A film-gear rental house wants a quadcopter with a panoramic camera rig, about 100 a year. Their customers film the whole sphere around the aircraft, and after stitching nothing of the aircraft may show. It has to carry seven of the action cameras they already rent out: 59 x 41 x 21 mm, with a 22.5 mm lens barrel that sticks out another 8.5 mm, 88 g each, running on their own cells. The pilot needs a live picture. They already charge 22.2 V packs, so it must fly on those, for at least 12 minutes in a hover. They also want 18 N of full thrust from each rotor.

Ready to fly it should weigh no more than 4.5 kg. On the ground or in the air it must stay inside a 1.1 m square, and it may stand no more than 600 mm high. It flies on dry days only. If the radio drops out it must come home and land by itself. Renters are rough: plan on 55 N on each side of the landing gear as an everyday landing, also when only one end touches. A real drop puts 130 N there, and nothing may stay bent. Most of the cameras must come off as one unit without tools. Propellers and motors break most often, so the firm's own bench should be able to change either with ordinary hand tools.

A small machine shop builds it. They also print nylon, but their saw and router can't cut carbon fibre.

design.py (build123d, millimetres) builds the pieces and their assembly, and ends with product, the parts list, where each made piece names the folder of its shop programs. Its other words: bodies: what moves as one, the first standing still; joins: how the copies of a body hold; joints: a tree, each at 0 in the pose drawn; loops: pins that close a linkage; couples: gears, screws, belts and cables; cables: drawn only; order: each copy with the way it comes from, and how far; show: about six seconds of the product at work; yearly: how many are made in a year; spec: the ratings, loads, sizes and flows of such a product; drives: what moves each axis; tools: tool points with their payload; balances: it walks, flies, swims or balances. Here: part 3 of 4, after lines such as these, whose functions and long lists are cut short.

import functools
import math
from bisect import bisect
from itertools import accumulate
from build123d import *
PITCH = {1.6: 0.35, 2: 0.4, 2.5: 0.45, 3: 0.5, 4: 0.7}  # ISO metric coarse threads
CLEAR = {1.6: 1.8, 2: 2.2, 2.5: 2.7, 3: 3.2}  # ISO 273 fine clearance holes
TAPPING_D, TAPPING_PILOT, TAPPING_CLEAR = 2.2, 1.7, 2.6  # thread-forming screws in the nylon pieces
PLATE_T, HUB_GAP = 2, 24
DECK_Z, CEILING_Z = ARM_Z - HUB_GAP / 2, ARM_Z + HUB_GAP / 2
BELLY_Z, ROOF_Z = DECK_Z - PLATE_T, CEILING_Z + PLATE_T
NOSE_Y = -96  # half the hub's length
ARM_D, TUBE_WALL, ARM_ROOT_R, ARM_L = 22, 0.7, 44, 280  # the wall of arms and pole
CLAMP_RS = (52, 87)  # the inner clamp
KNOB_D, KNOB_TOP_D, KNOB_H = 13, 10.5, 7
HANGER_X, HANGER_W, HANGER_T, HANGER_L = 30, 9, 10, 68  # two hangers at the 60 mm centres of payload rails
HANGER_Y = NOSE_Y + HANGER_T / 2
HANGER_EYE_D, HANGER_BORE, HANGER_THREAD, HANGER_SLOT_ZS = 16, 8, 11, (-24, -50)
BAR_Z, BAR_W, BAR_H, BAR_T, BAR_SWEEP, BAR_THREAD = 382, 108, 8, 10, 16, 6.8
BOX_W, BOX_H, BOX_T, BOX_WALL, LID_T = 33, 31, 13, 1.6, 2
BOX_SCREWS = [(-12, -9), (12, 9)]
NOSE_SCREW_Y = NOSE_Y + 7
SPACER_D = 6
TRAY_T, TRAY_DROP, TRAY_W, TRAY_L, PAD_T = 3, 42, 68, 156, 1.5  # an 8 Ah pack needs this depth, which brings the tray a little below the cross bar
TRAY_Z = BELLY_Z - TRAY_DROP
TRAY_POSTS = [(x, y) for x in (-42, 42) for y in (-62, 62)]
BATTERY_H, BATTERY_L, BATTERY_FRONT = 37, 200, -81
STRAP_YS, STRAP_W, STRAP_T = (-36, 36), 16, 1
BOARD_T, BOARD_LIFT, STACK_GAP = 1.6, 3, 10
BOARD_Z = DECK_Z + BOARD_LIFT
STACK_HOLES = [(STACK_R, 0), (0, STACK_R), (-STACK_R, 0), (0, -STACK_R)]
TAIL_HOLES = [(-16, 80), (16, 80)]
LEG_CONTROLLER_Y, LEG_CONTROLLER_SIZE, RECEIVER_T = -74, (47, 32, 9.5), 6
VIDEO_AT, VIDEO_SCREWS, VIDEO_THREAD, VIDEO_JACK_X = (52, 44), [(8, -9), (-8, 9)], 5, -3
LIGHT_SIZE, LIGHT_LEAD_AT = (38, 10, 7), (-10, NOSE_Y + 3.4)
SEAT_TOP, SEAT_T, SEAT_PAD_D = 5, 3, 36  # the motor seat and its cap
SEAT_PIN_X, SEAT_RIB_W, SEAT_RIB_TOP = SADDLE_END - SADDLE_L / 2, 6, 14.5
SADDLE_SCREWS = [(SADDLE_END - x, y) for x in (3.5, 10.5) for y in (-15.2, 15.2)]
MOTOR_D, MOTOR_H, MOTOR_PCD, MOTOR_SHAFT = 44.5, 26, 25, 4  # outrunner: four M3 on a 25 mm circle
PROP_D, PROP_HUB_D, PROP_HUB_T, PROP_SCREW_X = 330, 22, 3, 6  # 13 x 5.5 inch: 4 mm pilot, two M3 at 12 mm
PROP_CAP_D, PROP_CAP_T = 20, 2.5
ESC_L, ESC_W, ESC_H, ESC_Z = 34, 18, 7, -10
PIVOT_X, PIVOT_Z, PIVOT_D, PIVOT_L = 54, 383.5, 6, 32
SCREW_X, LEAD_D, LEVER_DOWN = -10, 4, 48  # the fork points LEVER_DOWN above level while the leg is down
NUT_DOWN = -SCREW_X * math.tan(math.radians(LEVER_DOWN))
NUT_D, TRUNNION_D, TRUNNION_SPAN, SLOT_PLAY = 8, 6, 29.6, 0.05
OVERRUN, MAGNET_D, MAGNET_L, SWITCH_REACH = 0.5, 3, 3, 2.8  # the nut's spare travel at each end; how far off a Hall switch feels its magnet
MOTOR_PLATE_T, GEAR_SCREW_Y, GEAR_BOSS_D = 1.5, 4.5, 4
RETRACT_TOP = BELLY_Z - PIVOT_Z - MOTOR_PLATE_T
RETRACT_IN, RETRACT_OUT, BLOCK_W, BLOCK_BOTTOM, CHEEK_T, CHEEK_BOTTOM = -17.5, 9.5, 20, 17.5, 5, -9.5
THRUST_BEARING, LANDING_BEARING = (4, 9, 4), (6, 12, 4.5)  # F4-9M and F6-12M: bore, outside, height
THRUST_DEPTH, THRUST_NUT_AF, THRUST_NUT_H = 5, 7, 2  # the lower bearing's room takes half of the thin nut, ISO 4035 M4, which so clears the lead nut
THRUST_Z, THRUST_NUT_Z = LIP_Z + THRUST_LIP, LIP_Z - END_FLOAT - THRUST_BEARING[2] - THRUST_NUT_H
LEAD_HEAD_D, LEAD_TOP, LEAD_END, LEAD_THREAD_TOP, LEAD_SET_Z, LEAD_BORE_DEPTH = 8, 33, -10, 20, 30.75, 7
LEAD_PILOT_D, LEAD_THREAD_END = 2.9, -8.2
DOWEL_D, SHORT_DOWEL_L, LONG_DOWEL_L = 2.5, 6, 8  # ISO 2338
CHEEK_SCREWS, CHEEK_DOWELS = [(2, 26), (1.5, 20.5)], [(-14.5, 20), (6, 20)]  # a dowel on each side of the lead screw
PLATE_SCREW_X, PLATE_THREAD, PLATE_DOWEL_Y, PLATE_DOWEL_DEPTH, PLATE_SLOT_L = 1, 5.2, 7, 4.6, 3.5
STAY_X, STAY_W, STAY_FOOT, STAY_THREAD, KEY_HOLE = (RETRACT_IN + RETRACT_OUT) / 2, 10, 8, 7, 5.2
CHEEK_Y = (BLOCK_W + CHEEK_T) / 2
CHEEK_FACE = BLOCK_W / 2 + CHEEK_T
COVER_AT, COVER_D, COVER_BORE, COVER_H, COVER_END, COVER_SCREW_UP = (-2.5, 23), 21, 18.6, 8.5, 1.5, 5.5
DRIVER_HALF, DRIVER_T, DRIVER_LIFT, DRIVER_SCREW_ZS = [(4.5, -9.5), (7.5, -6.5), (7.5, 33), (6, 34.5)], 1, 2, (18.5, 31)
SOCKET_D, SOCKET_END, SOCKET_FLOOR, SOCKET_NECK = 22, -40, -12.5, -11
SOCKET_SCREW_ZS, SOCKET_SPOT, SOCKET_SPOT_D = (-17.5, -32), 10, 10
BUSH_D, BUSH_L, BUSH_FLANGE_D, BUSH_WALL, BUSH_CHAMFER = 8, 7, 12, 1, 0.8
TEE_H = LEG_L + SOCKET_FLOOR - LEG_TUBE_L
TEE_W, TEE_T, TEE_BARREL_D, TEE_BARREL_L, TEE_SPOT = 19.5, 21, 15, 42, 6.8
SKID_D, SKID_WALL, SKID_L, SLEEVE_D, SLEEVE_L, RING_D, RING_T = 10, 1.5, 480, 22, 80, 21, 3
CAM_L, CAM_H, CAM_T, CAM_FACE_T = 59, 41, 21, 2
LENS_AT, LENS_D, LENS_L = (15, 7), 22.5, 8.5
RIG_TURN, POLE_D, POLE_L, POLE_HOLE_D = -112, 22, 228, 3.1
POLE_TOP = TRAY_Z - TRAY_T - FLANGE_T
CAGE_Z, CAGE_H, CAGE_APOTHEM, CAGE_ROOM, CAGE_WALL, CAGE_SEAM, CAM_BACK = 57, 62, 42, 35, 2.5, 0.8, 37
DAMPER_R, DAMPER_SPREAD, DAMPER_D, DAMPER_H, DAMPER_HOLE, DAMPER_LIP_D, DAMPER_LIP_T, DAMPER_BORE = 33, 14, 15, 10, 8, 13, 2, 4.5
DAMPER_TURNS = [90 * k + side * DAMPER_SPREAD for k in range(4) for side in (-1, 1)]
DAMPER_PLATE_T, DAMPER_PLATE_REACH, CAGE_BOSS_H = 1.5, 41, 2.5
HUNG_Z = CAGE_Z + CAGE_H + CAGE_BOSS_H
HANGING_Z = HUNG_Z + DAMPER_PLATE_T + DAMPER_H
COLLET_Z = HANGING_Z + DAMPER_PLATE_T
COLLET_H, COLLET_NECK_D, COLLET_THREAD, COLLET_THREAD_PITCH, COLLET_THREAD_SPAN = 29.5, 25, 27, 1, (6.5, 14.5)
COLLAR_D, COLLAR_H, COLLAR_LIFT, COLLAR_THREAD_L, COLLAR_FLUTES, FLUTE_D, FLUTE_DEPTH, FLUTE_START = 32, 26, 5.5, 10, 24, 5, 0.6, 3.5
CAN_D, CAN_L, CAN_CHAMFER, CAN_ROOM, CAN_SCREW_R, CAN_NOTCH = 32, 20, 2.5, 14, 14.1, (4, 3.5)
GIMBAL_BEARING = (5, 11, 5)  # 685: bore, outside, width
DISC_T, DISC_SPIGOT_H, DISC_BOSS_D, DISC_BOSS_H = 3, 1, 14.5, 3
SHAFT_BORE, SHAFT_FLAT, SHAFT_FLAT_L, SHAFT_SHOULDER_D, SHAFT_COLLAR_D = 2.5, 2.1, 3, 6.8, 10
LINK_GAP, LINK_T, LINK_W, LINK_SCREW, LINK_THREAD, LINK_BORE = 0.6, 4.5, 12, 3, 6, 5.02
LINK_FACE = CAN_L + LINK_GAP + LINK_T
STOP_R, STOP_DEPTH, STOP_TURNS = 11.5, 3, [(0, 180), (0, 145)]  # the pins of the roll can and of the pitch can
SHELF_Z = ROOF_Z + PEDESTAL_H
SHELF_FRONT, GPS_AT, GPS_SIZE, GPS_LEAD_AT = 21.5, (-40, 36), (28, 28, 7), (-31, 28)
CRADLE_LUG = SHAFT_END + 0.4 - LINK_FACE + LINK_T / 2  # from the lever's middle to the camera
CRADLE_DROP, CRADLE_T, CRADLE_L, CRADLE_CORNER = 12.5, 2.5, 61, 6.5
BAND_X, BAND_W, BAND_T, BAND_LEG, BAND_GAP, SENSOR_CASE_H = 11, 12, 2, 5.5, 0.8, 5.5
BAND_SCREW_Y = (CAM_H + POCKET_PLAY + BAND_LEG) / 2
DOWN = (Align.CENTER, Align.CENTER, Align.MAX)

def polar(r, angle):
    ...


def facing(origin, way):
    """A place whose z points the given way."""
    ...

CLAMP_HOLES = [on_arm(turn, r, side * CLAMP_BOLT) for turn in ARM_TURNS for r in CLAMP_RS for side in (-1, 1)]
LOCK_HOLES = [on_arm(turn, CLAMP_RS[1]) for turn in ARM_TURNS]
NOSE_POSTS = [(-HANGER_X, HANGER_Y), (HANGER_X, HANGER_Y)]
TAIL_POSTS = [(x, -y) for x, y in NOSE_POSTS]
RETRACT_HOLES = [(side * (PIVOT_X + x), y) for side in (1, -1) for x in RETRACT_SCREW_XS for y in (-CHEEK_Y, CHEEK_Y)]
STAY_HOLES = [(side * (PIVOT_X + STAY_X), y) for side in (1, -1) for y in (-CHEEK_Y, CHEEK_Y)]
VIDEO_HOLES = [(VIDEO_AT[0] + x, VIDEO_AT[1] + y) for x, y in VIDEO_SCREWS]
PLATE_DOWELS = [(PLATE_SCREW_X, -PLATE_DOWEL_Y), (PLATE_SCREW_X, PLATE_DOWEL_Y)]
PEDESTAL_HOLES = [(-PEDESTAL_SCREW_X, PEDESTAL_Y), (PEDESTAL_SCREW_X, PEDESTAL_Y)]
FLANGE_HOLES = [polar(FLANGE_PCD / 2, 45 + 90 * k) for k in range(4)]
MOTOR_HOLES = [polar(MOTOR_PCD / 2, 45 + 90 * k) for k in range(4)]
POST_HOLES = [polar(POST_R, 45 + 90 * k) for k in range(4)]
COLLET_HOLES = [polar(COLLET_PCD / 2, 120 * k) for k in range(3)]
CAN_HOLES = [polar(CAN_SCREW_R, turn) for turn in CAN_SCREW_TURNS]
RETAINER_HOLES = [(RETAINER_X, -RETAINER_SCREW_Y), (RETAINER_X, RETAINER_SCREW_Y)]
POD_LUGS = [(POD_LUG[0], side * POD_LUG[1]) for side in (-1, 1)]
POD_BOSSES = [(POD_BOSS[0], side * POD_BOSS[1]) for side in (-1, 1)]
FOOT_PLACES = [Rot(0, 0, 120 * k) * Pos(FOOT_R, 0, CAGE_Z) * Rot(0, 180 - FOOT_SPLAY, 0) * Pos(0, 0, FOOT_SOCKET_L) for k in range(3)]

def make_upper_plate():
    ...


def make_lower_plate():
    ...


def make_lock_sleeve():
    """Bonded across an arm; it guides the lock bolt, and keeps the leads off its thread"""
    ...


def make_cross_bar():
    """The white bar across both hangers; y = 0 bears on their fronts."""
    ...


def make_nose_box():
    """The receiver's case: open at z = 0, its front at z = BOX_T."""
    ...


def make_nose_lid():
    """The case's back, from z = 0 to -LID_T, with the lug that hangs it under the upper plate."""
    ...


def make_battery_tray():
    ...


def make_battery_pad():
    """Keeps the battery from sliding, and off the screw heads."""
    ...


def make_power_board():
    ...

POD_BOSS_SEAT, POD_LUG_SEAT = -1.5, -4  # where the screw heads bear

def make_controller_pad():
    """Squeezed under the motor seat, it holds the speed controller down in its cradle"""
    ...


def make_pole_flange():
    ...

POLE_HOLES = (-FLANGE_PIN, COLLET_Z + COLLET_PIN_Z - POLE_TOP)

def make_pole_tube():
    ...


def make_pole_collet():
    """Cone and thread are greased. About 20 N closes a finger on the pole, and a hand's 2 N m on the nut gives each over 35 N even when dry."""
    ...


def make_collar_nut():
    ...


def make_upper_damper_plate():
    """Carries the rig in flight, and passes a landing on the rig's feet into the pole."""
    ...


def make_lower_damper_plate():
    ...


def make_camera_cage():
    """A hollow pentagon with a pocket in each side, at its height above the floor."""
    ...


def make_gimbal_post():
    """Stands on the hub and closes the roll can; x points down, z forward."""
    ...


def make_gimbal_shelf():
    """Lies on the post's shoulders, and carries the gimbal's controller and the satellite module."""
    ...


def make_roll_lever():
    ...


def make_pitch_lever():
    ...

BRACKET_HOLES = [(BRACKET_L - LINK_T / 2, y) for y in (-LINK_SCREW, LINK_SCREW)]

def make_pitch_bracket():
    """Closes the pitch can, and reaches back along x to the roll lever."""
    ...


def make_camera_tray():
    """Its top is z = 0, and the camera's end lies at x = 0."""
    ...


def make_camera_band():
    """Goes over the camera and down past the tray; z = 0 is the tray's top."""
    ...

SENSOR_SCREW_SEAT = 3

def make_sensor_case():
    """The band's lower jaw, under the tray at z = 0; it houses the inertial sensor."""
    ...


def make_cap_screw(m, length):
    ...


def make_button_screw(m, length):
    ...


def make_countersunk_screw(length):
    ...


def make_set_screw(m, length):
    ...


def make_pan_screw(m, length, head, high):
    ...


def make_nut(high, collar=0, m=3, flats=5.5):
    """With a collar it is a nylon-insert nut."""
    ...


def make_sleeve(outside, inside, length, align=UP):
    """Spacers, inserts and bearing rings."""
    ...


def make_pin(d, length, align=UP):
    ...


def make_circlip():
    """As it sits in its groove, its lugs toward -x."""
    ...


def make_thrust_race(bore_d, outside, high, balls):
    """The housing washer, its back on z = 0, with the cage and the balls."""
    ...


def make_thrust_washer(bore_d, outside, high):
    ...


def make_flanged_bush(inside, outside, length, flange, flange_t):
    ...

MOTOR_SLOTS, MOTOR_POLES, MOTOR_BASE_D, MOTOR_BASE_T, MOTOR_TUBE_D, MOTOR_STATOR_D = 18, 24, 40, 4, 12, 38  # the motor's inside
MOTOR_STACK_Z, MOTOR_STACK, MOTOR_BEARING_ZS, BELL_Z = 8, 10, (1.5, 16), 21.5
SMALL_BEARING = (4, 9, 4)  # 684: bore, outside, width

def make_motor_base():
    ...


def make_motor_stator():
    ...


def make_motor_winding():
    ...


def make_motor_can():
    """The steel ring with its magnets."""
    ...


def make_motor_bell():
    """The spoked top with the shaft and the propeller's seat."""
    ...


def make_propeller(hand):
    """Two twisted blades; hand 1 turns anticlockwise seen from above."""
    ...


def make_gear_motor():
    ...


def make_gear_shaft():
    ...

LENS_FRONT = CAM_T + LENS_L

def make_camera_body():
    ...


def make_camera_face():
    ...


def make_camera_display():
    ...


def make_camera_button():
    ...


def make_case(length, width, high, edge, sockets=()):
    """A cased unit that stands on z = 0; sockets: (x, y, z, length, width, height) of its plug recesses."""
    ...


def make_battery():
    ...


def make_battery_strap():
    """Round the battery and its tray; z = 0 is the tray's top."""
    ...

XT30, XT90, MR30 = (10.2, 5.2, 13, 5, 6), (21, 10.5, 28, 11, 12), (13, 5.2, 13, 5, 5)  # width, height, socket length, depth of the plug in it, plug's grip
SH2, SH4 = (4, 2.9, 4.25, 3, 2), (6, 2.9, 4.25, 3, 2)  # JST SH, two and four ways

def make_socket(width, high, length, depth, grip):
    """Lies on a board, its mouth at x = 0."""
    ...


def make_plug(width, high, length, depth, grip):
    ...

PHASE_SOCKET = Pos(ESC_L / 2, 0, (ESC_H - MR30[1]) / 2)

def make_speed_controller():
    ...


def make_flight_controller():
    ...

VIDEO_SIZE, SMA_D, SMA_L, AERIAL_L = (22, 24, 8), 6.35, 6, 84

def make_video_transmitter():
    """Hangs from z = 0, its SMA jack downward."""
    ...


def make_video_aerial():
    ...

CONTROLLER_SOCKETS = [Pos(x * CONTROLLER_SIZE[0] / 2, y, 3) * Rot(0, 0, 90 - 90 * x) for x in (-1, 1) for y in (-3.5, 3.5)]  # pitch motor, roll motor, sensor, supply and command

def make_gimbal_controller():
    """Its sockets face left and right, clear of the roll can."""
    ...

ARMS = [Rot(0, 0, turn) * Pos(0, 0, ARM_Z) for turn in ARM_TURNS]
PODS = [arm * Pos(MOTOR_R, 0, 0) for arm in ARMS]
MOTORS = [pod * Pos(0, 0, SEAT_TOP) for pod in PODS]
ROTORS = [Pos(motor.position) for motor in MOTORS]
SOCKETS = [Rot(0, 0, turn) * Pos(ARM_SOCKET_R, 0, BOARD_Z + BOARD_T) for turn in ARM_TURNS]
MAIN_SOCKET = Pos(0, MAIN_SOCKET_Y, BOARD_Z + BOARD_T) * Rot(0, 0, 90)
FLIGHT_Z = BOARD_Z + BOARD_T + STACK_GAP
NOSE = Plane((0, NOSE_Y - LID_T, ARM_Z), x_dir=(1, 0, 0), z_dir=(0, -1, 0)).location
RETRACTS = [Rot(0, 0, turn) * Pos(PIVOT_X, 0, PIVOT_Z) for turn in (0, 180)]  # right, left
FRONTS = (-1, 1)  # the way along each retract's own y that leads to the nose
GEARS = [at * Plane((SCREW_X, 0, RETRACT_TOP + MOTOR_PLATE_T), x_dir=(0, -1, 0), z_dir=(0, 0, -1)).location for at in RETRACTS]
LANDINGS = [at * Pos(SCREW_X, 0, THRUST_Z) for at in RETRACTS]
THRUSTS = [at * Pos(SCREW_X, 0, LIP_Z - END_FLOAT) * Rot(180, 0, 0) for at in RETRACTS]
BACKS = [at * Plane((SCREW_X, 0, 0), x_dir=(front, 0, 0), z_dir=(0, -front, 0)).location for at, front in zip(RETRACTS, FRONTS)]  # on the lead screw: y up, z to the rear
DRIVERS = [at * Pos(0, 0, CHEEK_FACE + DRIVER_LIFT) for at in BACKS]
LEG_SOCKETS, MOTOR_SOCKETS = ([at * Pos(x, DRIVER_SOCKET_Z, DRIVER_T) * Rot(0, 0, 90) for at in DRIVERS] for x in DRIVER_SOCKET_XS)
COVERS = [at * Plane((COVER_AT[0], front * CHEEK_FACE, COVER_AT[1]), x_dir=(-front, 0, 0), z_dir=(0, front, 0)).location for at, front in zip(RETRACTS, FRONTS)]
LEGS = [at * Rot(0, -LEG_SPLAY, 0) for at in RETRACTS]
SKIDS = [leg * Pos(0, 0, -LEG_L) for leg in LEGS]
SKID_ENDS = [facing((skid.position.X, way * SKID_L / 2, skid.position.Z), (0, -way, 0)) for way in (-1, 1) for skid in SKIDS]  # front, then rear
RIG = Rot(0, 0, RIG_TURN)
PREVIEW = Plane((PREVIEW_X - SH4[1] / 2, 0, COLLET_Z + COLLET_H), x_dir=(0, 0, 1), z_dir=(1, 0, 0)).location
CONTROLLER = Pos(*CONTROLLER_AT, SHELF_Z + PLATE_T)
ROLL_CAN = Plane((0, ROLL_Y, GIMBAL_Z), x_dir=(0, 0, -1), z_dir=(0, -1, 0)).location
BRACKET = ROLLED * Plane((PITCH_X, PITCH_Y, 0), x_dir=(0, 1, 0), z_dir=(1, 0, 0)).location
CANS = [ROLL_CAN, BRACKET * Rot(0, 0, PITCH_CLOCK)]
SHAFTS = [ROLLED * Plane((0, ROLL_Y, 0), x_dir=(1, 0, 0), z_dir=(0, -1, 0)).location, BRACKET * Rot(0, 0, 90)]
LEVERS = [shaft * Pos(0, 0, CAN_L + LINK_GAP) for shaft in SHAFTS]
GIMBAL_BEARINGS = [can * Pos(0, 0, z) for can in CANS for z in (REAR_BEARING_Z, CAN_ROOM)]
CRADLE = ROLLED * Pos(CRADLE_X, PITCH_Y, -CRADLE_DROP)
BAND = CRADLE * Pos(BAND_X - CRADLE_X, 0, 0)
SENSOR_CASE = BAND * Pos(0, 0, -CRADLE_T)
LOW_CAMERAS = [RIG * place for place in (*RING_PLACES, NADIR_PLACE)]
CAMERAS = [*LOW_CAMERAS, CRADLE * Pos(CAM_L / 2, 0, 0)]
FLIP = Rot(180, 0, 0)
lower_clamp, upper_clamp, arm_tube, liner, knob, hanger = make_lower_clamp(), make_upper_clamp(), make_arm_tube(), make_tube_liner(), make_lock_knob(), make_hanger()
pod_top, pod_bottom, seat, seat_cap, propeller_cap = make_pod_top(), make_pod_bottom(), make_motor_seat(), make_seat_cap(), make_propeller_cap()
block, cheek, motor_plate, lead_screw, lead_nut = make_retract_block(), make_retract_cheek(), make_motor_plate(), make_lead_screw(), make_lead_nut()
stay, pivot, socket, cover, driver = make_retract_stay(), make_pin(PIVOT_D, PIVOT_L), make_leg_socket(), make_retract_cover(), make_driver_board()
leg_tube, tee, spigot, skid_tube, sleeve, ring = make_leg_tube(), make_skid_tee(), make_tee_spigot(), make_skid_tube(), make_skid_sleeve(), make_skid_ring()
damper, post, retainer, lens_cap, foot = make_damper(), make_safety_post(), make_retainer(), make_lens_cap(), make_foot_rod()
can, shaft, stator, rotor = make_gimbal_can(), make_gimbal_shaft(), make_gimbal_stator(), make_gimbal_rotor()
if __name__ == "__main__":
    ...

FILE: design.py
    motor_base, motor_stator, winding, motor_can, bell = make_motor_base(), make_motor_stator(), make_motor_winding(), make_motor_can(), make_motor_bell()
    left_hand, right_hand, gear_motor, gear_shaft = make_propeller(-1), make_propeller(1), make_gear_motor(), make_gear_shaft()
    camera_body, camera_face, display, shutter = make_camera_body(), make_camera_face(), make_camera_display(), make_camera_button()
    speed_controller, controller_pad, lock_sleeve, strap = make_speed_controller(), make_controller_pad(), make_lock_sleeve(), make_battery_strap()
    xt30_socket, xt30_plug, mr30_plug = make_socket(*XT30), make_plug(*XT30), make_plug(*MR30)
    sh2_socket, sh2_plug, sh4_socket, sh4_plug = make_socket(*SH2), make_plug(*SH2), make_socket(*SH4), make_plug(*SH4)
    m3 = {length: make_button_screw(3, length) for length in (6, 8, 10, 12, 16, 20, 25, 35)}
    m25 = {length: make_button_screw(2.5, length) for length in (6, 8, 10, 16)}
    m2 = {length: make_cap_screw(2, length) for length in (6, 8, 12)}
    tapping = {length: make_pan_screw(TAPPING_D, length, 4.2, 1.8) for length in (9.5, 13)}
    gear_screw, retainer_screw, flange_screw = make_cap_screw(1.6, 3), make_pan_screw(2, 22, 4, 1.6), make_countersunk_screw(6)
    coupling_screw, lever_screw, circlip = make_set_screw(2, 2.5), make_set_screw(2.5, 4), make_circlip()
    lock_nut, tee_nut, thrust_nut, stud = make_nut(2.4, 1.6), make_nut(2, m=2.5, flats=5), make_nut(THRUST_NUT_H, m=LEAD_D, flats=THRUST_NUT_AF), make_pin(3, 45, DOWN)
    short_dowel, long_dowel, magnet = make_pin(DOWEL_D, SHORT_DOWEL_L), make_pin(DOWEL_D, LONG_DOWEL_L), make_pin(MAGNET_D, MAGNET_L)
    hub_post, tray_post = make_sleeve(SPACER_D, 3, HUB_GAP), make_sleeve(SPACER_D, 3, TRAY_DROP)
    board_spacer, stack_spacer = make_sleeve(SPACER_D, CLEAR[3], BOARD_LIFT), make_sleeve(SPACER_D, CLEAR[3], STACK_GAP)
    driver_spacer, cover_spacer = make_sleeve(4, CLEAR[2], DRIVER_LIFT), make_sleeve(4, CLEAR[2], COVER_H - COVER_END)
    m2_insert, m3_insert = make_sleeve(3, 2, 4, DOWN), make_sleeve(4, 3, 5, DOWN)
    motor_bearing = make_sleeve(SMALL_BEARING[1], SMALL_BEARING[0] + 0.04, SMALL_BEARING[2])
    thrust_race, thrust_washer = make_thrust_race(*THRUST_BEARING, 6), make_thrust_washer(*THRUST_BEARING)
    landing_race, landing_washer = make_thrust_race(*LANDING_BEARING, 9), make_thrust_washer(*LANDING_BEARING)
    gimbal_inner, gimbal_outer = make_sleeve(6.9, GIMBAL_BEARING[0], GIMBAL_BEARING[2]), make_sleeve(GIMBAL_BEARING[1], 7.2, GIMBAL_BEARING[2])
    pivot_bush, rail_bush = make_flanged_bush(PIVOT_D + 0.03, BUSH_D, BUSH_L, BUSH_FLANGE_D, BUSH_WALL), make_flanged_bush(6, HANGER_BORE, 10, 14, 2)

    assembly = Compound(children=[
        Pos(0, 0, BELLY_Z) * make_lower_plate(),  # Lower plate-1
        Pos(0, 0, CEILING_Z) * make_upper_plate(),  # Upper plate-1
        *[arm * Pos(r, 0, 0) * FLIP * lower_clamp for arm in ARMS for r in CLAMP_RS],  # Lower clamp
        *[arm * Pos(r, 0, 0) * upper_clamp for arm in ARMS for r in CLAMP_RS],  # Upper clamp
        *[Pos(x, y, ROOF_Z) * m3[20] for x, y in CLAMP_HOLES],  # Clamp bolt
        *[Pos(x, y, BELLY_Z) * FLIP * m3[6] for x, y in CLAMP_HOLES],  # Clamp screw
        *[Pos(x, y, BELLY_Z) * FLIP * m3[35] for x, y in LOCK_HOLES],  # Lock bolt
        *[Pos(x, y, ROOF_Z) * knob for x, y in LOCK_HOLES + NOSE_POSTS],  # Lock knob
        *[Pos(x, y, DECK_Z) * hub_post for x, y in NOSE_POSTS + TAIL_POSTS],  # Hub post
        *[Pos(x, y, ROOF_Z + KNOB_H) * stud for x, y in NOSE_POSTS],  # Hanger stud
        *[Pos(x, y, z) * Rot(turn, 0, 0) * m3[8] for z, turn in ((BELLY_Z, 180), (ROOF_Z, 0)) for x, y in TAIL_POSTS],  # Post screw
        *[Pos(x, y, BELLY_Z) * hanger for x, y in NOSE_POSTS],  # Hanger
        *[facing((way * (HANGER_X - HANGER_W / 2), HANGER_Y, BELLY_Z - HANGER_L), (-way, 0, 0)) * rail_bush for way in (-1, 1)],  # Rail bush
        Pos(0, NOSE_Y, BAR_Z) * make_cross_bar(),  # Cross bar-1
        *[facing((x, y + HANGER_T / 2, BAR_Z), (0, 1, 0)) * m3[16] for x, y in NOSE_POSTS],  # Bar screw
        NOSE * make_nose_box(),  # Nose box-1
        NOSE * make_nose_lid(),  # Nose lid-1
        *[NOSE * Pos(x, y, -LID_T) * FLIP * tapping[9.5] for x, y in BOX_SCREWS],  # Box screw
        Pos(0, NOSE_SCREW_Y, CEILING_Z) * m3_insert,  # Nose insert-1
        Pos(0, NOSE_SCREW_Y, ROOF_Z) * make_cap_screw(3, 8),  # Nose screw-1
        NOSE * Pos(0, 0, BOX_T - BOX_WALL) * FLIP * make_case(16, 24, RECEIVER_T, 1),  # Receiver-1
        Pos(0, 0, BOARD_Z) * make_power_board(),  # Power board-1
        *[at * xt30_socket for at in SOCKETS],  # Arm socket
        *[at * xt30_plug for at in SOCKETS],  # Arm plug
        MAIN_SOCKET * make_socket(*XT90),  # Battery socket-1
        MAIN_SOCKET * make_plug(*XT90),  # Battery plug-1
        *[Pos(x, y, DECK_Z) * board_spacer for x, y in STACK_HOLES + TAIL_HOLES],  # Board spacer
        *[Pos(x, y, BOARD_Z + BOARD_T) * stack_spacer for x, y in STACK_HOLES],  # Stack spacer
        *[Pos(x, y, BELLY_Z) * FLIP * m3[25] for x, y in STACK_HOLES],  # Stack screw
        *[Pos(x, y, FLIGHT_Z + BOARD_T) * lock_nut for x, y in STACK_HOLES],  # Stack nut
        *[Pos(x, y, BELLY_Z) * FLIP * m3[12] for x, y in TAIL_HOLES],  # Board screw
        *[Pos(x, y, BOARD_Z + BOARD_T) * lock_nut for x, y in TAIL_HOLES],  # Board nut
        Pos(0, 0, FLIGHT_Z) * Rot(0, 0, 45) * make_flight_controller(),  # Flight controller-1
        Pos(0, LEG_CONTROLLER_Y, DECK_Z) * make_case(*LEG_CONTROLLER_SIZE, 3),  # Leg controller-1
        Pos(0, NOSE_Y + LIGHT_SIZE[1] / 2, BELLY_Z) * FLIP * make_case(*LIGHT_SIZE, 2, [(0, LIGHT_SIZE[1] / 2, 3, 16, 3, 2.5), *((x, LIGHT_SIZE[1] / 2, 5, 2, 2, 5) for x in (-14, 14))]),  # Status light-1
        Pos(*VIDEO_AT, BELLY_Z) * make_video_transmitter(),  # Video transmitter-1
        *[Pos(x, y, DECK_Z) * m25[6] for x, y in VIDEO_HOLES],  # Video screw
        Pos(*VIDEO_AT, BELLY_Z) * Pos(VIDEO_JACK_X, 0, -VIDEO_SIZE[2]) * make_video_aerial(),  # Video aerial-1
        Pos(0, 0, TRAY_Z) * make_battery_tray(),  # Battery tray-1
        *[Pos(x, y, TRAY_Z) * tray_post for x, y in TRAY_POSTS],  # Tray post
        *[Pos(x, y, z) * Rot(turn, 0, 0) * m3[8] for z, turn in ((DECK_Z, 0), (TRAY_Z - TRAY_T, 180)) for x, y in TRAY_POSTS],  # Tray screw
        Pos(0, 0, TRAY_Z) * make_battery_pad(),  # Battery pad-1
        Pos(0, BATTERY_FRONT, TRAY_Z + PAD_T) * make_battery(),  # Battery-1
        *[Pos(0, y, TRAY_Z) * strap for y in STRAP_YS],  # Battery strap

        *[arm * Pos(ARM_ROOT_R, 0, 0) * arm_tube for arm in ARMS],  # Arm tube
        *[arm * facing((r, 0, 0), (way, 0, 0)) * liner for arm in ARMS for r, way in ((ARM_ROOT_R, 1), (ARM_ROOT_R + ARM_L, -1))],  # Tube liner
        *[arm * Pos(CLAMP_RS[1], 0, 0) * lock_sleeve for arm in ARMS],  # Lock sleeve
        *[pod * seat for pod in PODS],  # Motor seat
        *[pod * Pos(SEAT_PIN_X, 0, SEAT_RIB_TOP - SHORT_DOWEL_L) * short_dowel for pod in PODS],  # Seat pin
        *[pod * seat_cap for pod in PODS],  # Seat cap
        *[pod * Pos(x, y, SEAT_TOP) * m25[10] for pod in PODS for x, y in SADDLE_SCREWS],  # Seat screw
        *[pod * pod_top for pod in PODS[:2]],  # Red pod top
        *[pod * pod_bottom for pod in PODS[:2]],  # Red pod bottom
        *[pod * pod_top for pod in PODS[2:]],  # White pod top
        *[pod * pod_bottom for pod in PODS[2:]],  # White pod bottom
        *[pod * Pos(x, y, POD_BOSS_SEAT) * FLIP * tapping[13] for pod in PODS for x, y in POD_BOSSES],  # Pod screw
        *[pod * Pos(x, y, POD_LUG_SEAT) * FLIP * tapping[9.5] for pod in PODS for x, y in POD_LUGS],  # Lug screw
        *[pod * Pos(0, 0, ESC_Z) * speed_controller for pod in PODS],  # Speed controller
        *[pod * Pos(0, 0, ESC_Z + ESC_H) * controller_pad for pod in PODS],  # Controller pad
        *[pod * Pos(0, 0, ESC_Z) * PHASE_SOCKET * mr30_plug for pod in PODS],  # Phase plug
        *[at * motor_base for at in MOTORS],  # Motor base
        *[at * motor_stator for at in MOTORS],  # Motor stator
        *[at * winding for at in MOTORS],  # Motor winding
        *[at * Pos(0, 0, z) * motor_bearing for at in MOTORS for z in MOTOR_BEARING_ZS],  # Motor bearing
        *[at * motor_can for at in ROTORS],  # Motor can
        *[at * bell for at in ROTORS],  # Motor bell
        *[at * Pos(x, y, -SEAT_T) * FLIP * m3[6] for at in MOTORS for x, y in MOTOR_HOLES],  # Motor screw
        *[at * Pos(0, 0, MOTOR_H) * left_hand for at in ROTORS[0::2]],  # Clockwise propeller
        *[at * Pos(0, 0, MOTOR_H) * right_hand for at in ROTORS[1::2]],  # Anticlockwise propeller
        *[at * Pos(0, 0, MOTOR_H + PROP_HUB_T) * propeller_cap for at in ROTORS],  # Propeller cap
        *[at * Pos(way * PROP_SCREW_X, 0, MOTOR_H + PROP_HUB_T + PROP_CAP_T) * m3[10] for at in ROTORS for way in (-1, 1)],  # Propeller screw

        *[at * block for at in RETRACTS],  # Retract block
        *[at * Pos(0, way * CHEEK_Y, 0) * cheek for at in RETRACTS for way in (-1, 1)],  # Retract cheek
        *[at * facing((x, way * CHEEK_FACE, z), (0, way, 0)) * m25[10] for at in RETRACTS for way in (-1, 1) for x, z in CHEEK_SCREWS],  # Cheek screw
        *[at * facing((x, way * (BLOCK_W - LONG_DOWEL_L) / 2, z), (0, way, 0)) * long_dowel for at in RETRACTS for way in (-1, 1) for x, z in CHEEK_DOWELS],  # Cheek dowel
        *[at * Pos(0, 0, RETRACT_TOP) * motor_plate for at in RETRACTS],  # Motor plate
        *[at * Pos(x, y, RETRACT_TOP - PLATE_DOWEL_DEPTH) * short_dowel for at in RETRACTS for x, y in PLATE_DOWELS],  # Plate dowel
        *[at * Pos(PLATE_SCREW_X, 0, RETRACT_TOP + MOTOR_PLATE_T) * m25[6] for at in RETRACTS],  # Plate screw
        *[Pos(x, y, DECK_Z) * stay for x, y in STAY_HOLES],  # Retract stay
        *[Pos(x, y, DECK_Z + STAY_FOOT) * m25[16] for x, y in RETRACT_HOLES],  # Retract screw
        *[Pos(x, y, ROOF_Z) * m25[8] for x, y in STAY_HOLES],  # Stay screw
        *[at * gear_motor for at in GEARS],  # Gear motor
        *[at * gear_shaft for at in GEARS],  # Gear shaft
        *[at * Pos(way * GEAR_SCREW_Y, 0, MOTOR_PLATE_T) * gear_screw for at in GEARS for way in (-1, 1)],  # Gear screw
        *[at * Pos(SCREW_X, 0, 0) * lead_screw for at in RETRACTS],  # Lead screw
        *[at * facing((SCREW_X - LEAD_HEAD_D / 2 + 0.5, 0, LEAD_SET_Z), (-1, 0, 0)) * coupling_screw for at in RETRACTS],  # Coupling screw
        *[at * thrust_race for at in THRUSTS],  # Thrust race
        *[at * thrust_washer for at in THRUSTS],  # Thrust washer
        *[at * landing_race for at in LANDINGS],  # Landing race
        *[at * landing_washer for at in LANDINGS],  # Landing washer
        *[at * Pos(SCREW_X, 0, THRUST_NUT_Z) * thrust_nut for at in RETRACTS],  # Thrust nut
        *[at * Pos(0, NUT_DOWN, 0) * lead_nut for at in BACKS],  # Lead nut
        *[at * Pos(0, NUT_DOWN, TRUNNION_SPAN / 2 - MAGNET_L) * magnet for at in BACKS],  # Nut magnet
        *[at * facing((0, -PIVOT_L / 2, 0), (0, 1, 0)) * pivot for at in RETRACTS],  # Pivot pin
        *[at * driver for at in DRIVERS],  # Driver board
        *[at * Pos(0, z, -DRIVER_LIFT) * driver_spacer for at in DRIVERS for z in DRIVER_SCREW_ZS],  # Driver spacer
        *[at * Pos(0, z, DRIVER_T) * m2[6] for at in DRIVERS for z in DRIVER_SCREW_ZS],  # Driver screw
        *[at * sh4_socket for at in LEG_SOCKETS],  # Driver socket
        *[at * sh4_plug for at in LEG_SOCKETS],  # Driver plug
        *[at * sh2_socket for at in MOTOR_SOCKETS],  # Gear socket
        *[at * sh2_plug for at in MOTOR_SOCKETS],  # Gear plug
        *[at * Pos(0, COVER_SCREW_UP, 0) * cover_spacer for at in COVERS],  # Cover spacer
        *[at * cover for at in COVERS],  # Retract cover
        *[at * Pos(0, COVER_SCREW_UP, COVER_H) * m2[12] for at in COVERS],  # Cover screw
        *[leg * socket for leg in LEGS],  # Leg socket
        *[at * facing((0, way * BLOCK_W / 2, 0), (0, -way, 0)) * pivot_bush for at in RETRACTS for way in (-1, 1)],  # Pivot bush
        *[leg * Pos(0, 0, SOCKET_FLOOR) * leg_tube for leg in LEGS],  # Leg tube
        *[leg * facing((0, front * SOCKET_SPOT, z), (0, front, 0)) * m3[25] for leg, front in zip(LEGS, FRONTS) for z in SOCKET_SCREW_ZS],  # Socket screw
        *[leg * facing((0, -front * SOCKET_SPOT, z), (0, -front, 0)) * lock_nut for leg, front in zip(LEGS, FRONTS) for z in SOCKET_SCREW_ZS],  # Socket nut
        *[at * tee for at in SKIDS],  # Skid tee
        *[at * Pos(0, 0, TEE_H) * spigot for at in SKIDS],  # Tee spigot
        *[at * skid_tube for at in SKIDS],  # Skid tube
        *[at * facing((TEE_SPOT, 0, 0), (1, 0, 0)) * m25[16] for at in SKIDS],  # Tee screw
        *[at * facing((-TEE_SPOT, 0, 0), (-1, 0, 0)) * tee_nut for at in SKIDS],  # Tee nut
        *[at * Pos(0, 0, RING_T) * sleeve for at in SKID_ENDS],  # Skid sleeve
        *[at * Pos(0, 0, z) * ring for at in SKID_ENDS[:2] for z in (0, RING_T + SLEEVE_L)],  # Red skid ring
        *[at * Pos(0, 0, z) * ring for at in SKID_ENDS[2:] for z in (0, RING_T + SLEEVE_L)],  # Yellow skid ring

        Pos(0, 0, POLE_TOP) * make_pole_flange(),  # Pole flange-1
        *[Pos(x, y, TRAY_Z) * flange_screw for x, y in FLANGE_HOLES],  # Flange screw
        Pos(0, 0, POLE_TOP) * make_pole_tube(),  # Pole tube-1
        facing((0, -POLE_D / 2, POLE_TOP + POLE_HOLES[0]), (0, 1, 0)) * make_pin(3, POLE_D),  # Flange pin-1
        facing((0, -12, POLE_TOP + POLE_HOLES[1]), (0, 1, 0)) * make_pin(3, 24),  # Collet pin-1
        PREVIEW * sh4_socket,  # Preview socket-1
        PREVIEW * sh4_plug,  # Preview plug-1
        RIG * Pos(0, 0, COLLET_Z) * make_pole_collet(),  # Pole collet-1
        RIG * Pos(0, 0, COLLET_Z + COLLAR_LIFT) * make_collar_nut(),  # Collar nut-1
        RIG * Pos(0, 0, HANGING_Z) * make_upper_damper_plate(),  # Upper damper plate-1
        *[RIG * Pos(x, y, HANGING_Z) * FLIP * m3[8] for x, y in COLLET_HOLES],  # Collet screw
        *[RIG * Pos(*polar(DAMPER_R, turn), HANGING_Z - DAMPER_H / 2) * damper for turn in DAMPER_TURNS],  # Damper
        RIG * Pos(0, 0, HUNG_Z) * make_lower_damper_plate(),  # Lower damper plate-1
        *[RIG * Pos(x, y, HUNG_Z + DAMPER_PLATE_T) * post for x, y in POST_HOLES],  # Safety post
        RIG * make_camera_cage(),  # Camera cage-1
        *[RIG * Pos(x, y, HUNG_Z) * m3_insert for x, y in POST_HOLES],  # Post insert
        *[RIG * at * m3_insert for at in FOOT_PLACES],  # Foot insert
        *[RIG * at * foot for at in FOOT_PLACES],  # Foot rod
        *[at * Pos(x, y, CAGE_APOTHEM - CAM_BACK) * m2_insert for at in LOW_CAMERAS for x, y in RETAINER_HOLES],  # Retainer insert
        *[at * Pos(0, 0, CAM_T) * retainer for at in LOW_CAMERAS],  # Retainer
        *[at * Pos(x, y, CAM_T + PLATE_T) * retainer_screw for at in LOW_CAMERAS for x, y in RETAINER_HOLES],  # Retainer screw
        *[at * Pos(*LENS_AT, LENS_FRONT) * lens_cap for at in LOW_CAMERAS],  # Lens cap
        *[at * camera_body for at in CAMERAS],  # Camera body
        *[at * camera_face for at in CAMERAS],  # Camera face
        *[at * display for at in CAMERAS],  # Camera display
        *[at * shutter for at in CAMERAS],  # Camera button

        ROLL_CAN * make_gimbal_post(),  # Gimbal post-1
        *[Pos(x, y, z) * Rot(turn, 0, 0) * m3[8] for z, turn in ((CEILING_Z, 180), (SHELF_Z + PLATE_T, 0)) for x, y in PEDESTAL_HOLES],  # Pedestal screw
        Pos(0, 0, SHELF_Z) * make_gimbal_shelf(),  # Gimbal shelf-1
        CONTROLLER * make_gimbal_controller(),  # Gimbal controller-1
        *[CONTROLLER * at * sh4_plug for at in CONTROLLER_SOCKETS],  # Gimbal plug
        Pos(*GPS_AT, SHELF_Z + PLATE_T) * make_case(*GPS_SIZE, 5),  # Satellite module-1
        *[at * can for at in CANS],  # Gimbal can
        *[at * Pos(x, y, -DISC_T) * FLIP * m2[6] for at in CANS for x, y in CAN_HOLES],  # Can screw
        *[at * Pos(*polar(STOP_R, turn), CAN_L - STOP_DEPTH) * short_dowel for at, turns in zip(CANS, STOP_TURNS) for turn in turns],  # Stop pin
        *[at * stator for at in CANS],  # Gimbal stator
        *[at * rotor for at in SHAFTS],  # Gimbal rotor
        *[at * shaft for at in SHAFTS],  # Gimbal shaft
        *[at * gimbal_inner for at in GIMBAL_BEARINGS],  # Gimbal bearing inner
        *[at * gimbal_outer for at in GIMBAL_BEARINGS],  # Gimbal bearing outer
        LEVERS[0] * make_roll_lever(),  # Roll lever-1
        LEVERS[1] * make_pitch_lever(),  # Pitch lever-1
        *[at * facing((SHAFT_FLAT + 4, 0, LINK_T / 2), (1, 0, 0)) * lever_screw for at in LEVERS],  # Lever screw
        *[at * Pos(0, 0, LINK_FACE) * circlip for at in SHAFTS],  # Shaft clip
        BRACKET * make_pitch_bracket(),  # Pitch bracket-1
        *[BRACKET * Pos(x, y, -DISC_T) * FLIP * m2[8] for x, y in BRACKET_HOLES],  # Bracket screw
        CRADLE * make_camera_tray(),  # Camera tray-1
        *[CRADLE * Pos(-CRADLE_LUG, way * LINK_SCREW, -CRADLE_T) * FLIP * m2[6] for way in (-1, 1)],  # Cradle screw
        BAND * make_camera_band(),  # Camera band-1
        SENSOR_CASE * make_sensor_case(),  # Sensor case-1
        SENSOR_CASE * Pos(0, 0, BOX_WALL - SENSOR_CASE_H) * make_case(9, 20, 3, 1),  # Inertial sensor-1
        *[SENSOR_CASE * Pos(0, way * BAND_SCREW_Y, -SENSOR_SCREW_SEAT) * FLIP * tapping[9.5] for way in (-1, 1)],  # Band screw
    ])


# ---------------------------------------------------------------- The product


def made(name, material, finish, **more):
    return {"folder": name, "material": material, "finish": finish, **more}


def unit(bought, material, finish, grams, **more):
    return {"bought": bought, "material": material, "finish": finish, "grams": grams, **more}


def thread(male, d, pitch, start, end):
    return {"male": male, "d": d, "pitch": pitch, "from": list(start), "to": list(end)}


def standard(bought, finish, *names):
    return {name: {"bought": bought, "finish": finish} for name in names}


def copies(name, *numbers):
    return [f"{name}-{n}" for n in numbers]

def share(name, k, each=1):
    """The copies of a piece that belong to the k-th arm, leg, camera or joint."""
    return copies(name, *range(k * each + 1, (k + 1) * each + 1))


def point(place, *xyz):
    return [round(v, 3) for v in (place * Pos(*xyz)).position]


def way(place, *xyz):
    return [round(v, 5) for v in (place * Pos(*xyz)).position - place.position]


ALUMINIUM, NYLON, STAINLESS = "aluminium 6061-T6", "PA12", "stainless steel 303"
FRAME_TUBE = "aluminium 7075-T6"
FRAME_PLATE = ALUMINIUM
LAMINATE = "phenolic laminate"
CARBON_LOOK, FRAME_LOOK, BLACK_ANODISED, BRIGHT, BLACK_NYLON, BLACK_STEEL, PLUG_LOOK = "#2c2d2e plastic", "#2c2d2e anodised", "#1c1c1e anodised", "aluminium", "#1d1d1f plastic", "blackened steel", "#e6e0cc plastic"
OUTRUNNER = "brushless outrunner motor 44.5 x 26, 18 slots, 24 poles, 420 KV, 22.2 V, 16 A steady, 25 A peak, shaft 4"
GEAR_MOTOR = "micro metal gear motor N30 with end cap and lead, 12 V, 100:1, 300 rpm, 0.055 N m at 0.36 A, stall 1.1 A"
TORQUE_MOTOR = "frameless torque motor 25 x 4, bore 8, 12 V, 0.03 N m"
THRUST, LANDING = "thrust ball bearing F4-9M, 4 x 9 x 4", "thrust ball bearing F6-12M, 6 x 12 x 4.5"
ACTION_CAMERA = "action camera 59 x 41 x 21, 12 megapixels, with its own cell and card"

PIECES = {
    "Lower plate": made("lower_plate", FRAME_PLATE, FRAME_LOOK),
    "Upper plate": made("upper_plate", FRAME_PLATE, FRAME_LOOK),
    "Battery tray": made("battery_tray", FRAME_PLATE, FRAME_LOOK),
    "Battery pad": made("battery_pad", "rubber EPDM", "black rubber"),
    "Lower clamp": made("lower_clamp", ALUMINIUM, BLACK_ANODISED),
    "Upper clamp": made("upper_clamp", ALUMINIUM, BLACK_ANODISED),
    "Lock knob": made("lock_knob", ALUMINIUM, "#48484a anodised", threads=[thread(False, 3, PITCH[3], (0, 0, 0), (0, 0, KNOB_H))]),
    "Hanger": made("hanger", ALUMINIUM, "#c81e32 anodised"),
    "Cross bar": made("cross_bar", "acetal (POM)", "#e2e0d8 plastic"),
    "Nose box": made("nose_box", NYLON, "#38393b plastic"),
    "Nose lid": made("nose_lid", NYLON, "#38393b plastic"),
    "Power board": made("power_board", "FR4", "green"),
    "Arm tube": made("arm_tube", FRAME_TUBE, FRAME_LOOK),
    "Tube liner": made("tube_liner", "rubber EPDM", "black rubber"),
    "Lock sleeve": made("lock_sleeve", "PA6", "black plastic"),
    "Controller pad": made("controller_pad", "foam", "black rubber"),
    "Motor seat": made("motor_seat", ALUMINIUM, BLACK_ANODISED),
    "Seat cap": made("seat_cap", ALUMINIUM, BLACK_ANODISED),
    "Red pod top": made("pod_top", NYLON, "#8c1a20 paint"),
    "Red pod bottom": made("pod_bottom", NYLON, "#8c1a20 paint"),
    "White pod top": made("pod_top", NYLON, "#f2f2ee paint"),
    "White pod bottom": made("pod_bottom", NYLON, "#f2f2ee paint"),
    "Propeller cap": made("propeller_cap", ALUMINIUM, BRIGHT),
    "Retract block": made("retract_block", ALUMINIUM, BLACK_ANODISED),
    "Retract cheek": made("retract_cheek", ALUMINIUM, BLACK_ANODISED),
    "Retract stay": made("retract_stay", ALUMINIUM, BLACK_ANODISED),
    "Motor plate": made("motor_plate", ALUMINIUM, BLACK_ANODISED),
    "Lead screw": made("lead_screw", STAINLESS, "stainless steel", threads=[thread(True, LEAD_D, PITCH[LEAD_D], (0, 0, LEAD_THREAD_END), (0, 0, LEAD_THREAD_TOP))]),
    "Lead nut": made("lead_nut", "phosphor bronze", "bronze", threads=[thread(False, LEAD_D, PITCH[LEAD_D], (0, -NUT_D / 2, 0), (0, NUT_D / 2, 0))]),
    "Driver board": made("driver_board", "FR4", "black"),
    "Retract cover": made("retract_cover", ALUMINIUM, "#68686a anodised"),
    "Leg socket": made("leg_socket", "aluminium 7075-T6", BLACK_ANODISED),
    "Leg tube": made("leg_tube", FRAME_TUBE, FRAME_LOOK),
    "Skid tee": made("skid_tee", NYLON, "#efefea plastic"),
    "Tee spigot": made("tee_spigot", ALUMINIUM, BRIGHT),
    "Skid tube": made("skid_tube", FRAME_TUBE, "#48484a anodised"),
    "Skid sleeve": made("skid_sleeve", "foam", "black rubber"),
    "Red skid ring": made("skid_ring", "rubber EPDM", "#cc1428 rubber"),
    "Yellow skid ring": made("skid_ring", "rubber EPDM", "#e6b43c rubber"),
    "Pole flange": made("pole_flange", ALUMINIUM, BLACK_ANODISED),
    "Pole tube": made("pole_tube", FRAME_TUBE, "#161718 anodised"),
    "Pole collet": made("pole_collet", ALUMINIUM, BLACK_ANODISED, threads=[thread(True, COLLET_THREAD, COLLET_THREAD_PITCH, *[(0, 0, z) for z in COLLET_THREAD_SPAN])]),
    "Collar nut": made("collar_nut", ALUMINIUM, "#2e3032 anodised", threads=[thread(False, COLLET_THREAD, COLLET_THREAD_PITCH, (0, 0, 0), (0, 0, COLLAR_THREAD_L))]),
    "Upper damper plate": made("upper_damper_plate", FRAME_PLATE, FRAME_LOOK),
    "Lower damper plate": made("lower_damper_plate", LAMINATE, CARBON_LOOK),
    "Damper": made("damper", "silicone", "#dc1420 rubber"),
    "Safety post": made("safety_post", STAINLESS, "stainless steel"),
    "Camera cage": made("camera_cage", NYLON, BLACK_NYLON),
    "Foot rod": made("foot_rod", ALUMINIUM, BLACK_ANODISED),
    "Retainer": made("retainer", LAMINATE, "#232426 plastic"),
    "Lens cap": made("lens_cap", "rubber EPDM", "#1d1d1f rubber"),
    "Gimbal post": made("gimbal_post", ALUMINIUM, BRIGHT),
    "Gimbal shelf": made("gimbal_shelf", LAMINATE, CARBON_LOOK),
    "Gimbal can": made("gimbal_can", ALUMINIUM, BRIGHT),
    "Gimbal shaft": made("gimbal_shaft", STAINLESS, "stainless steel"),
    "Roll lever": made("roll_lever", ALUMINIUM, BRIGHT),
    "Pitch lever": made("pitch_lever", ALUMINIUM, BRIGHT),
    "Pitch bracket": made("pitch_bracket", ALUMINIUM, BRIGHT),
    "Camera tray": made("camera_tray", ALUMINIUM, BRIGHT),
    "Camera band": made("camera_band", NYLON, "#111112 plastic"),
    "Sensor case": made("sensor_case", NYLON, "#111112 plastic"),

    "Motor base": unit(OUTRUNNER, "aluminium", BLACK_ANODISED, 11, threads=[thread(False, 3, PITCH[3], (x, y, 0), (x, y, MOTOR_BASE_T)) for x, y in MOTOR_HOLES]),
    "Motor stator": unit(OUTRUNNER, "laminated silicon steel", "steel", 22),
    "Motor winding": unit(OUTRUNNER, "copper", "copper", 15),
    "Motor bearing": unit(OUTRUNNER, "bearing steel", "steel", 1),
    "Motor can": unit(OUTRUNNER, "steel ring with neodymium magnets", BLACK_STEEL, 22),
    "Motor bell": unit(OUTRUNNER, "aluminium and steel", BRIGHT, 10.5, threads=[thread(False, 3, PITCH[3], (x, 0, MOTOR_H), (x, 0, BELL_Z)) for x in (-PROP_SCREW_X, PROP_SCREW_X)]),
    "Clockwise propeller": unit("carbon propeller 13 x 5.5 inch, clockwise", "carbon fibre", "#1a1a1b plastic", 16),
    "Anticlockwise propeller": unit("carbon propeller 13 x 5.5 inch, anticlockwise", "carbon fibre", "#1a1a1b plastic", 16),
    "Speed controller": unit("brushless speed controller 40 A, 6S 25.2 V, sensorless, 34 x 18 x 7, with MR30 socket", "circuit board in a sleeve", "black plastic", 14),
    "Gear motor": unit(GEAR_MOTOR, "steel", "zinc steel", 11.5, threads=[thread(False, 1.6, PITCH[1.6], (x, 0, 0), (x, 0, -1.5)) for x in (-GEAR_SCREW_Y, GEAR_SCREW_Y)]),
    "Gear shaft": unit(GEAR_MOTOR, "steel", "steel", 1.5),
    "Gimbal stator": unit(TORQUE_MOTOR, "copper on silicon steel", "copper", 12),
    "Gimbal rotor": unit(TORQUE_MOTOR, "steel ring with neodymium magnets", "nickel", 4),
    "Camera body": unit(ACTION_CAMERA, "polycarbonate", "#202022 plastic", 82),
    "Camera face": unit(ACTION_CAMERA, "polycarbonate", "#cfcfc8 plastic", 4),
    "Camera display": unit(ACTION_CAMERA, "glass", "#3c4a38 plastic", 1.8),
    "Camera button": unit(ACTION_CAMERA, "polycarbonate", "#a01820 plastic", 0.2),
    "Battery": unit("lithium polymer battery pack 6S 22.2 V 8 Ah 15C, 200 x 68 x 37, with balance lead", "lithium polymer cells in a sleeve", "#18181a plastic", 1050),
    "Battery strap": unit("hook-and-loop battery strap 16 x 280", "nylon webbing", "black fabric", 4, flexible=True),
    "Battery socket": unit("XT90PW-M board socket, 30 A steady, 90 A in bursts", "nylon and gilt brass", "#e0b018 plastic", 9),
    "Battery plug": unit("XT90-S anti-spark plug, 40 A steady, 90 A in bursts", "nylon and gilt brass", "#e0b018 plastic", 8),
    "Arm socket": unit("XT30PW-F board socket, 15 A steady, 30 A in bursts", "nylon and gilt brass", "#e0b018 plastic", 1.2),
    "Arm plug": unit("XT30U-M plug, 15 A steady, 30 A in bursts", "nylon and gilt brass", "#e0b018 plastic", 1),
    "Phase plug": unit("MR30-M plug, three poles, 15 A steady, 30 A in bursts", "nylon and gilt brass", "#e0b018 plastic", 1.2),
    "Driver socket": unit("JST SH board socket, four ways, side entry, 1 A", "nylon and tinned brass", PLUG_LOOK, 0.08),
    "Gear socket": unit("JST SH board socket, two ways, side entry, 1 A", "nylon and tinned brass", PLUG_LOOK, 0.05),
    "Preview socket": unit("JST SH in-line socket, four ways, 1 A", "nylon and tinned brass", PLUG_LOOK, 0.08),
    "Gear plug": unit("JST SH plug, two ways, 1 A", "nylon and tinned bronze", PLUG_LOOK, 0.04),
    **dict.fromkeys(("Driver plug", "Gimbal plug", "Preview plug"), unit("JST SH plug, four ways, 1 A", "nylon and tinned bronze", PLUG_LOOK, 0.07)),
    "Flight controller": unit("flight controller 36 x 36, 5 V 0.5 A, with gyro and barometer", "circuit board", "#1e3c78 plastic", 10),
    "Leg controller": unit("landing gear controller 47 x 32 x 9.5, 10 to 26 V, two channels, current sensing", "circuit board in a case", "black plastic", 13),
    "Status light": unit("LED status light with USB port 38 x 10 x 7, 5 V 0.1 A", "circuit board in a case", "#d8d8d4 plastic", 4),
    "Receiver": unit("radio control receiver 2.4 GHz, two aerials, S.BUS, 5 V 0.1 A", "circuit board in a sleeve", "black plastic", 5),
    "Satellite module": unit("satellite receiver with compass 28 x 28, 5 V 0.1 A", "circuit board in a case", "#f0f0ee plastic", 14),
    "Video transmitter": unit(
        "video transmitter 5.8 GHz, 25 to 600 mW by command, 12 V 0.3 A, SMA", "circuit board in an aluminium case", BLACK_ANODISED, 12,
        threads=[thread(True, SMA_D, 0.706, (VIDEO_JACK_X, 0, -VIDEO_SIZE[2]), (VIDEO_JACK_X, 0, -VIDEO_SIZE[2] - SMA_L)), *(thread(False, 2.5, PITCH[2.5], (x, y, 0), (x, y, -VIDEO_THREAD)) for x, y in VIDEO_SCREWS)],
    ),
    "Video aerial": unit("mushroom aerial 5.8 GHz, SMA", "coaxial cable and plastic", BLACK_NYLON, 10, threads=[thread(False, SMA_D, 0.706, (0, 0, -1), (0, 0, -SMA_L))]),
    "Gimbal controller": unit("two-axis brushless gimbal controller 12 V 1 A, with frame sensor", "circuit board", "#202020 plastic", 6),
    "Inertial sensor": unit("inertial sensor board, six axes, I2C", "circuit board", "#1e3c78 plastic", 1),
    "Hub post": unit("aluminium round spacer M3 x 24, threaded, outside 6", "aluminium", BLACK_ANODISED, 1.4, threads=[thread(False, 3, PITCH[3], (0, 0, 0), (0, 0, HUB_GAP))]),
    "Tray post": unit("aluminium round spacer M3 x 42, threaded, outside 6", "aluminium", BLACK_ANODISED, 2.5, threads=[thread(False, 3, PITCH[3], (0, 0, 0), (0, 0, TRAY_DROP))]),
    "Board spacer": unit("round spacer M3 x 3, bore 3.2, outside 6, nylon", "pa6", "black plastic", 0.07),
    "Stack spacer": unit("round spacer M3 x 10, bore 3.2, outside 6, nylon", "pa6", "black plastic", 0.23),
    "Driver spacer": unit("round spacer M2 x 2, bore 2.2, outside 4, nylon", "pa6", "black plastic", 0.02),
    "Cover spacer": unit("round spacer M2 x 7, bore 2.2, outside 4, nylon", "pa6", "black plastic", 0.07),
    "Pivot bush": unit("flanged composite bush 6 x 8 x 7, flange 12", "mild steel strip with sintered bronze and PTFE lining", "tin-plated steel", 1.6),
    "Pivot pin": unit("hardened dowel pin 6 h6 x 32, steel, ISO 8734", "hardened steel, 60 HRC", "ground steel", 7.1),
    "Shaft clip": unit("shaft circlip DIN 471 5 x 0.6, groove 4.8 x 0.7", "spring steel", "blackened spring steel", 0.09, flexible=True),
    "Rail bush": unit("flanged rubber bush 6 x 8 x 10, flange 14", "rubber", "black rubber", 0.5),
    "Thrust race": unit(THRUST, "bearing steel 100Cr6", "ground steel", 0.85),
    "Thrust washer": unit(THRUST, "bearing steel 100Cr6", "ground steel", 0.5),
    "Landing race": unit(LANDING, "bearing steel 100Cr6", "ground steel", 1.4),
    "Landing washer": unit(LANDING, "bearing steel 100Cr6", "ground steel", 0.85),
    # Every screw that goes into metal gets medium thread locker; the short M3 screws, which clamp thin metal, come with it applied
    **standard("BEARING 685", "steel", "Gimbal bearing inner", "Gimbal bearing outer"),
    **standard("ISO7380 M3x6 with thread lock patch", BLACK_STEEL, "Motor screw", "Clamp screw"),
    **standard("ISO7380 M3x8 with thread lock patch", BLACK_STEEL, "Post screw", "Tray screw", "Collet screw", "Pedestal screw"),
    **standard("ISO7380 M3x10", "stainless steel", "Propeller screw"),
    **standard("ISO7380 M3x12", "stainless steel", "Board screw"),
    **standard("ISO7380 M3x16", BLACK_STEEL, "Bar screw"),
    **standard("ISO7380 M3x25", "stainless steel", "Stack screw", "Socket screw"),
    **standard("ISO7380 M3x20", BLACK_STEEL, "Clamp bolt"),
    **standard("ISO7380 M3x35", BLACK_STEEL, "Lock bolt"),
    **standard("ISO7380 M2.5x10", BLACK_STEEL, "Seat screw", "Cheek screw"),
    **standard("ISO7380 M2.5x6", BLACK_STEEL, "Plate screw", "Video screw"),
    **standard("ISO7380 M2.5x8", BLACK_STEEL, "Stay screw"),
    **standard("ISO4762 M3x8", BLACK_STEEL, "Nose screw"),
    **standard("ISO4762 M2x6", "stainless steel", "Can screw", "Cradle screw", "Driver screw"),
    **standard("ISO4762 M2x8", "stainless steel", "Bracket screw"),
    **standard("ISO4762 M2x12", BLACK_STEEL, "Cover screw"),
    **standard("ISO4762 M1.6x3", BLACK_STEEL, "Gear screw"),
    **standard("ISO7045 M2x22", "stainless steel", "Retainer screw"),
    **standard("ISO10642 M3x6", BLACK_STEEL, "Flange screw"),
    **standard("ISO4026 M2x2.5", BLACK_STEEL, "Coupling screw"),
    **standard("ISO4026 M2.5x4", BLACK_STEEL, "Lever screw"),
    **standard("TAPPING 2.2x9.5", BLACK_STEEL, "Box screw", "Lug screw", "Band screw"),
    **standard("TAPPING 2.2x13", BLACK_STEEL, "Pod screw"),
    **standard("ISO7380 M2.5x16", BLACK_STEEL, "Tee screw", "Retract screw"),
    **standard("ISO4032 M2.5", BLACK_STEEL, "Tee nut"),
    **standard("ROD M3x45", BLACK_STEEL, "Hanger stud"),
    **standard("ISO10511 M3", BLACK_STEEL, "Stack nut", "Board nut", "Socket nut"),
    **standard("INSERT M3x5", "brass", "Nose insert", "Post insert", "Foot insert"),
    **standard("INSERT M2x4", "brass", "Retainer insert"),
    **standard("ISO4035 M4", BLACK_STEEL, "Thrust nut"),  # set to the end float and locked with high-strength thread locker, before the screw is greased
    **standard("MAGNET 3x3", "nickel", "Nut magnet"),  # its south pole toward the board, since the Hall switches answer to no other
    **standard("ISO2338 2.5x6", "steel", "Stop pin", "Seat pin", "Plate dowel"),
    **standard("ISO2338 2.5x8", "steel", "Cheek dowel"),
    **standard("ISO2338 3x22", BLACK_STEEL, "Flange pin"),
    **standard("ISO2338 3x24", "steel", "Collet pin"),
}

ROTOR_NAMES = ["front left rotor", "front right rotor", "rear right rotor", "rear left rotor"]
SIDES = ["right", "left"]
PROPELLERS = ["Clockwise propeller-1", "Anticlockwise propeller-1", "Clockwise propeller-2", "Anticlockwise propeller-2"]
POD_HALVES = [(f"{colour} pod top-{n}", f"{colour} pod bottom-{n}") for colour in ("Red", "White") for n in (1, 2)]
ABOVE, BELOW, AHEAD, BEHIND = (0, 0, 1), (0, 0, -1), (0, -1, 0), (0, 1, 0)


def camera(k):
    return [f"Camera {part}-{k + 1}" for part in ("body", "face", "display", "button")]


def bearing(n):
    return [f"Gimbal bearing inner-{n}", f"Gimbal bearing outer-{n}"]


def thrust(kind, n):
    return [f"{kind} race-{n}", f"{kind} washer-{n}"]


def skid_end(k, end):
    """From the tee outward: ring, sleeve and ring at the front (0) or rear (1) end of a skid."""
    outer, inner = share(("Red skid ring", "Yellow skid ring")[end], k, 2)
    return [inner, f"Skid sleeve-{2 * end + k + 1}", outer]


def gimbal_output(k):
    return [*share("Gimbal shaft", k), *share("Gimbal rotor", k), *share("Gimbal bearing inner", k, 2), *share("Lever screw", k), *share("Shaft clip", k)]


BODIES = {"frame": ["Lower plate-1"]}
for k, name in enumerate(ROTOR_NAMES):
    BODIES[name] = [*share("Motor bell", k), *share("Motor can", k), PROPELLERS[k], *share("Propeller cap", k), *share("Propeller screw", k, 2)]
for k, side in enumerate(SIDES):
    BODIES[f"{side} leg"] = [*(f"{part}-{k + 1}" for part in ("Leg socket", "Pivot pin", "Leg tube", "Skid tee", "Tee spigot", "Skid tube", "Tee screw", "Tee nut")), *(copy for part in ("Socket screw", "Socket nut") for copy in share(part, k, 2)), *skid_end(k, 0), *skid_end(k, 1)]
    BODIES[f"{side} nut"] = [*share("Lead nut", k), *share("Nut magnet", k)]
    BODIES[f"{side} screw"] = [f"{part}-{k + 1}" for part in ("Lead screw", "Gear shaft", "Coupling screw", "Thrust nut", "Thrust washer", "Landing washer")]
BODIES["roll"] = [*gimbal_output(0), "Roll lever-1", "Pitch bracket-1", *copies("Bracket screw", 1, 2), "Gimbal can-2", "Gimbal stator-2", *share("Can screw", 1, 3), *share("Stop pin", 1, 2), *share("Gimbal bearing outer", 1, 2)]
BODIES["pitch"] = [*gimbal_output(1), "Pitch lever-1", "Camera tray-1", *copies("Cradle screw", 1, 2), *camera(6), "Camera band-1", "Sensor case-1", "Inertial sensor-1", *copies("Band screw", 1, 2)]

TAPED = [("Receiver-1", "Nose box-1"), *((name, "Lower plate-1") for name in ("Leg controller-1", "Status light-1")), ("Gimbal controller-1", "Gimbal shelf-1"), ("Satellite module-1", "Gimbal shelf-1"), ("Inertial sensor-1", "Sensor case-1")]
TAPED += [(f"Speed controller-{n}", bottom) for n, (_, bottom) in enumerate(POD_HALVES, 1)] + [(f"Controller pad-{n}", f"Speed controller-{n}") for n in range(1, 5)]
INSERTS = [("Nose insert-1", "Nose lid-1"), *((insert, "Camera cage-1") for insert in (*share("Post insert", 0, 4), *share("Foot insert", 0, 3), *share("Retainer insert", 0, 12)))]
POWER_PLUGS = [("Battery plug-1", "Battery socket-1"), *((f"Arm plug-{n}", f"Arm socket-{n}") for n in range(1, 5))]
PLUGS = [*POWER_PLUGS, *((f"{kind} plug-{n}", f"{kind} socket-{n}") for kind in ("Driver", "Gear") for n in (1, 2)), ("Preview plug-1", "Preview socket-1")]
PLUGS += [pair for n in range(1, 5) for pair in ((f"Phase plug-{n}", f"Speed controller-{n}"), (f"Gimbal plug-{n}", "Gimbal controller-1"))]
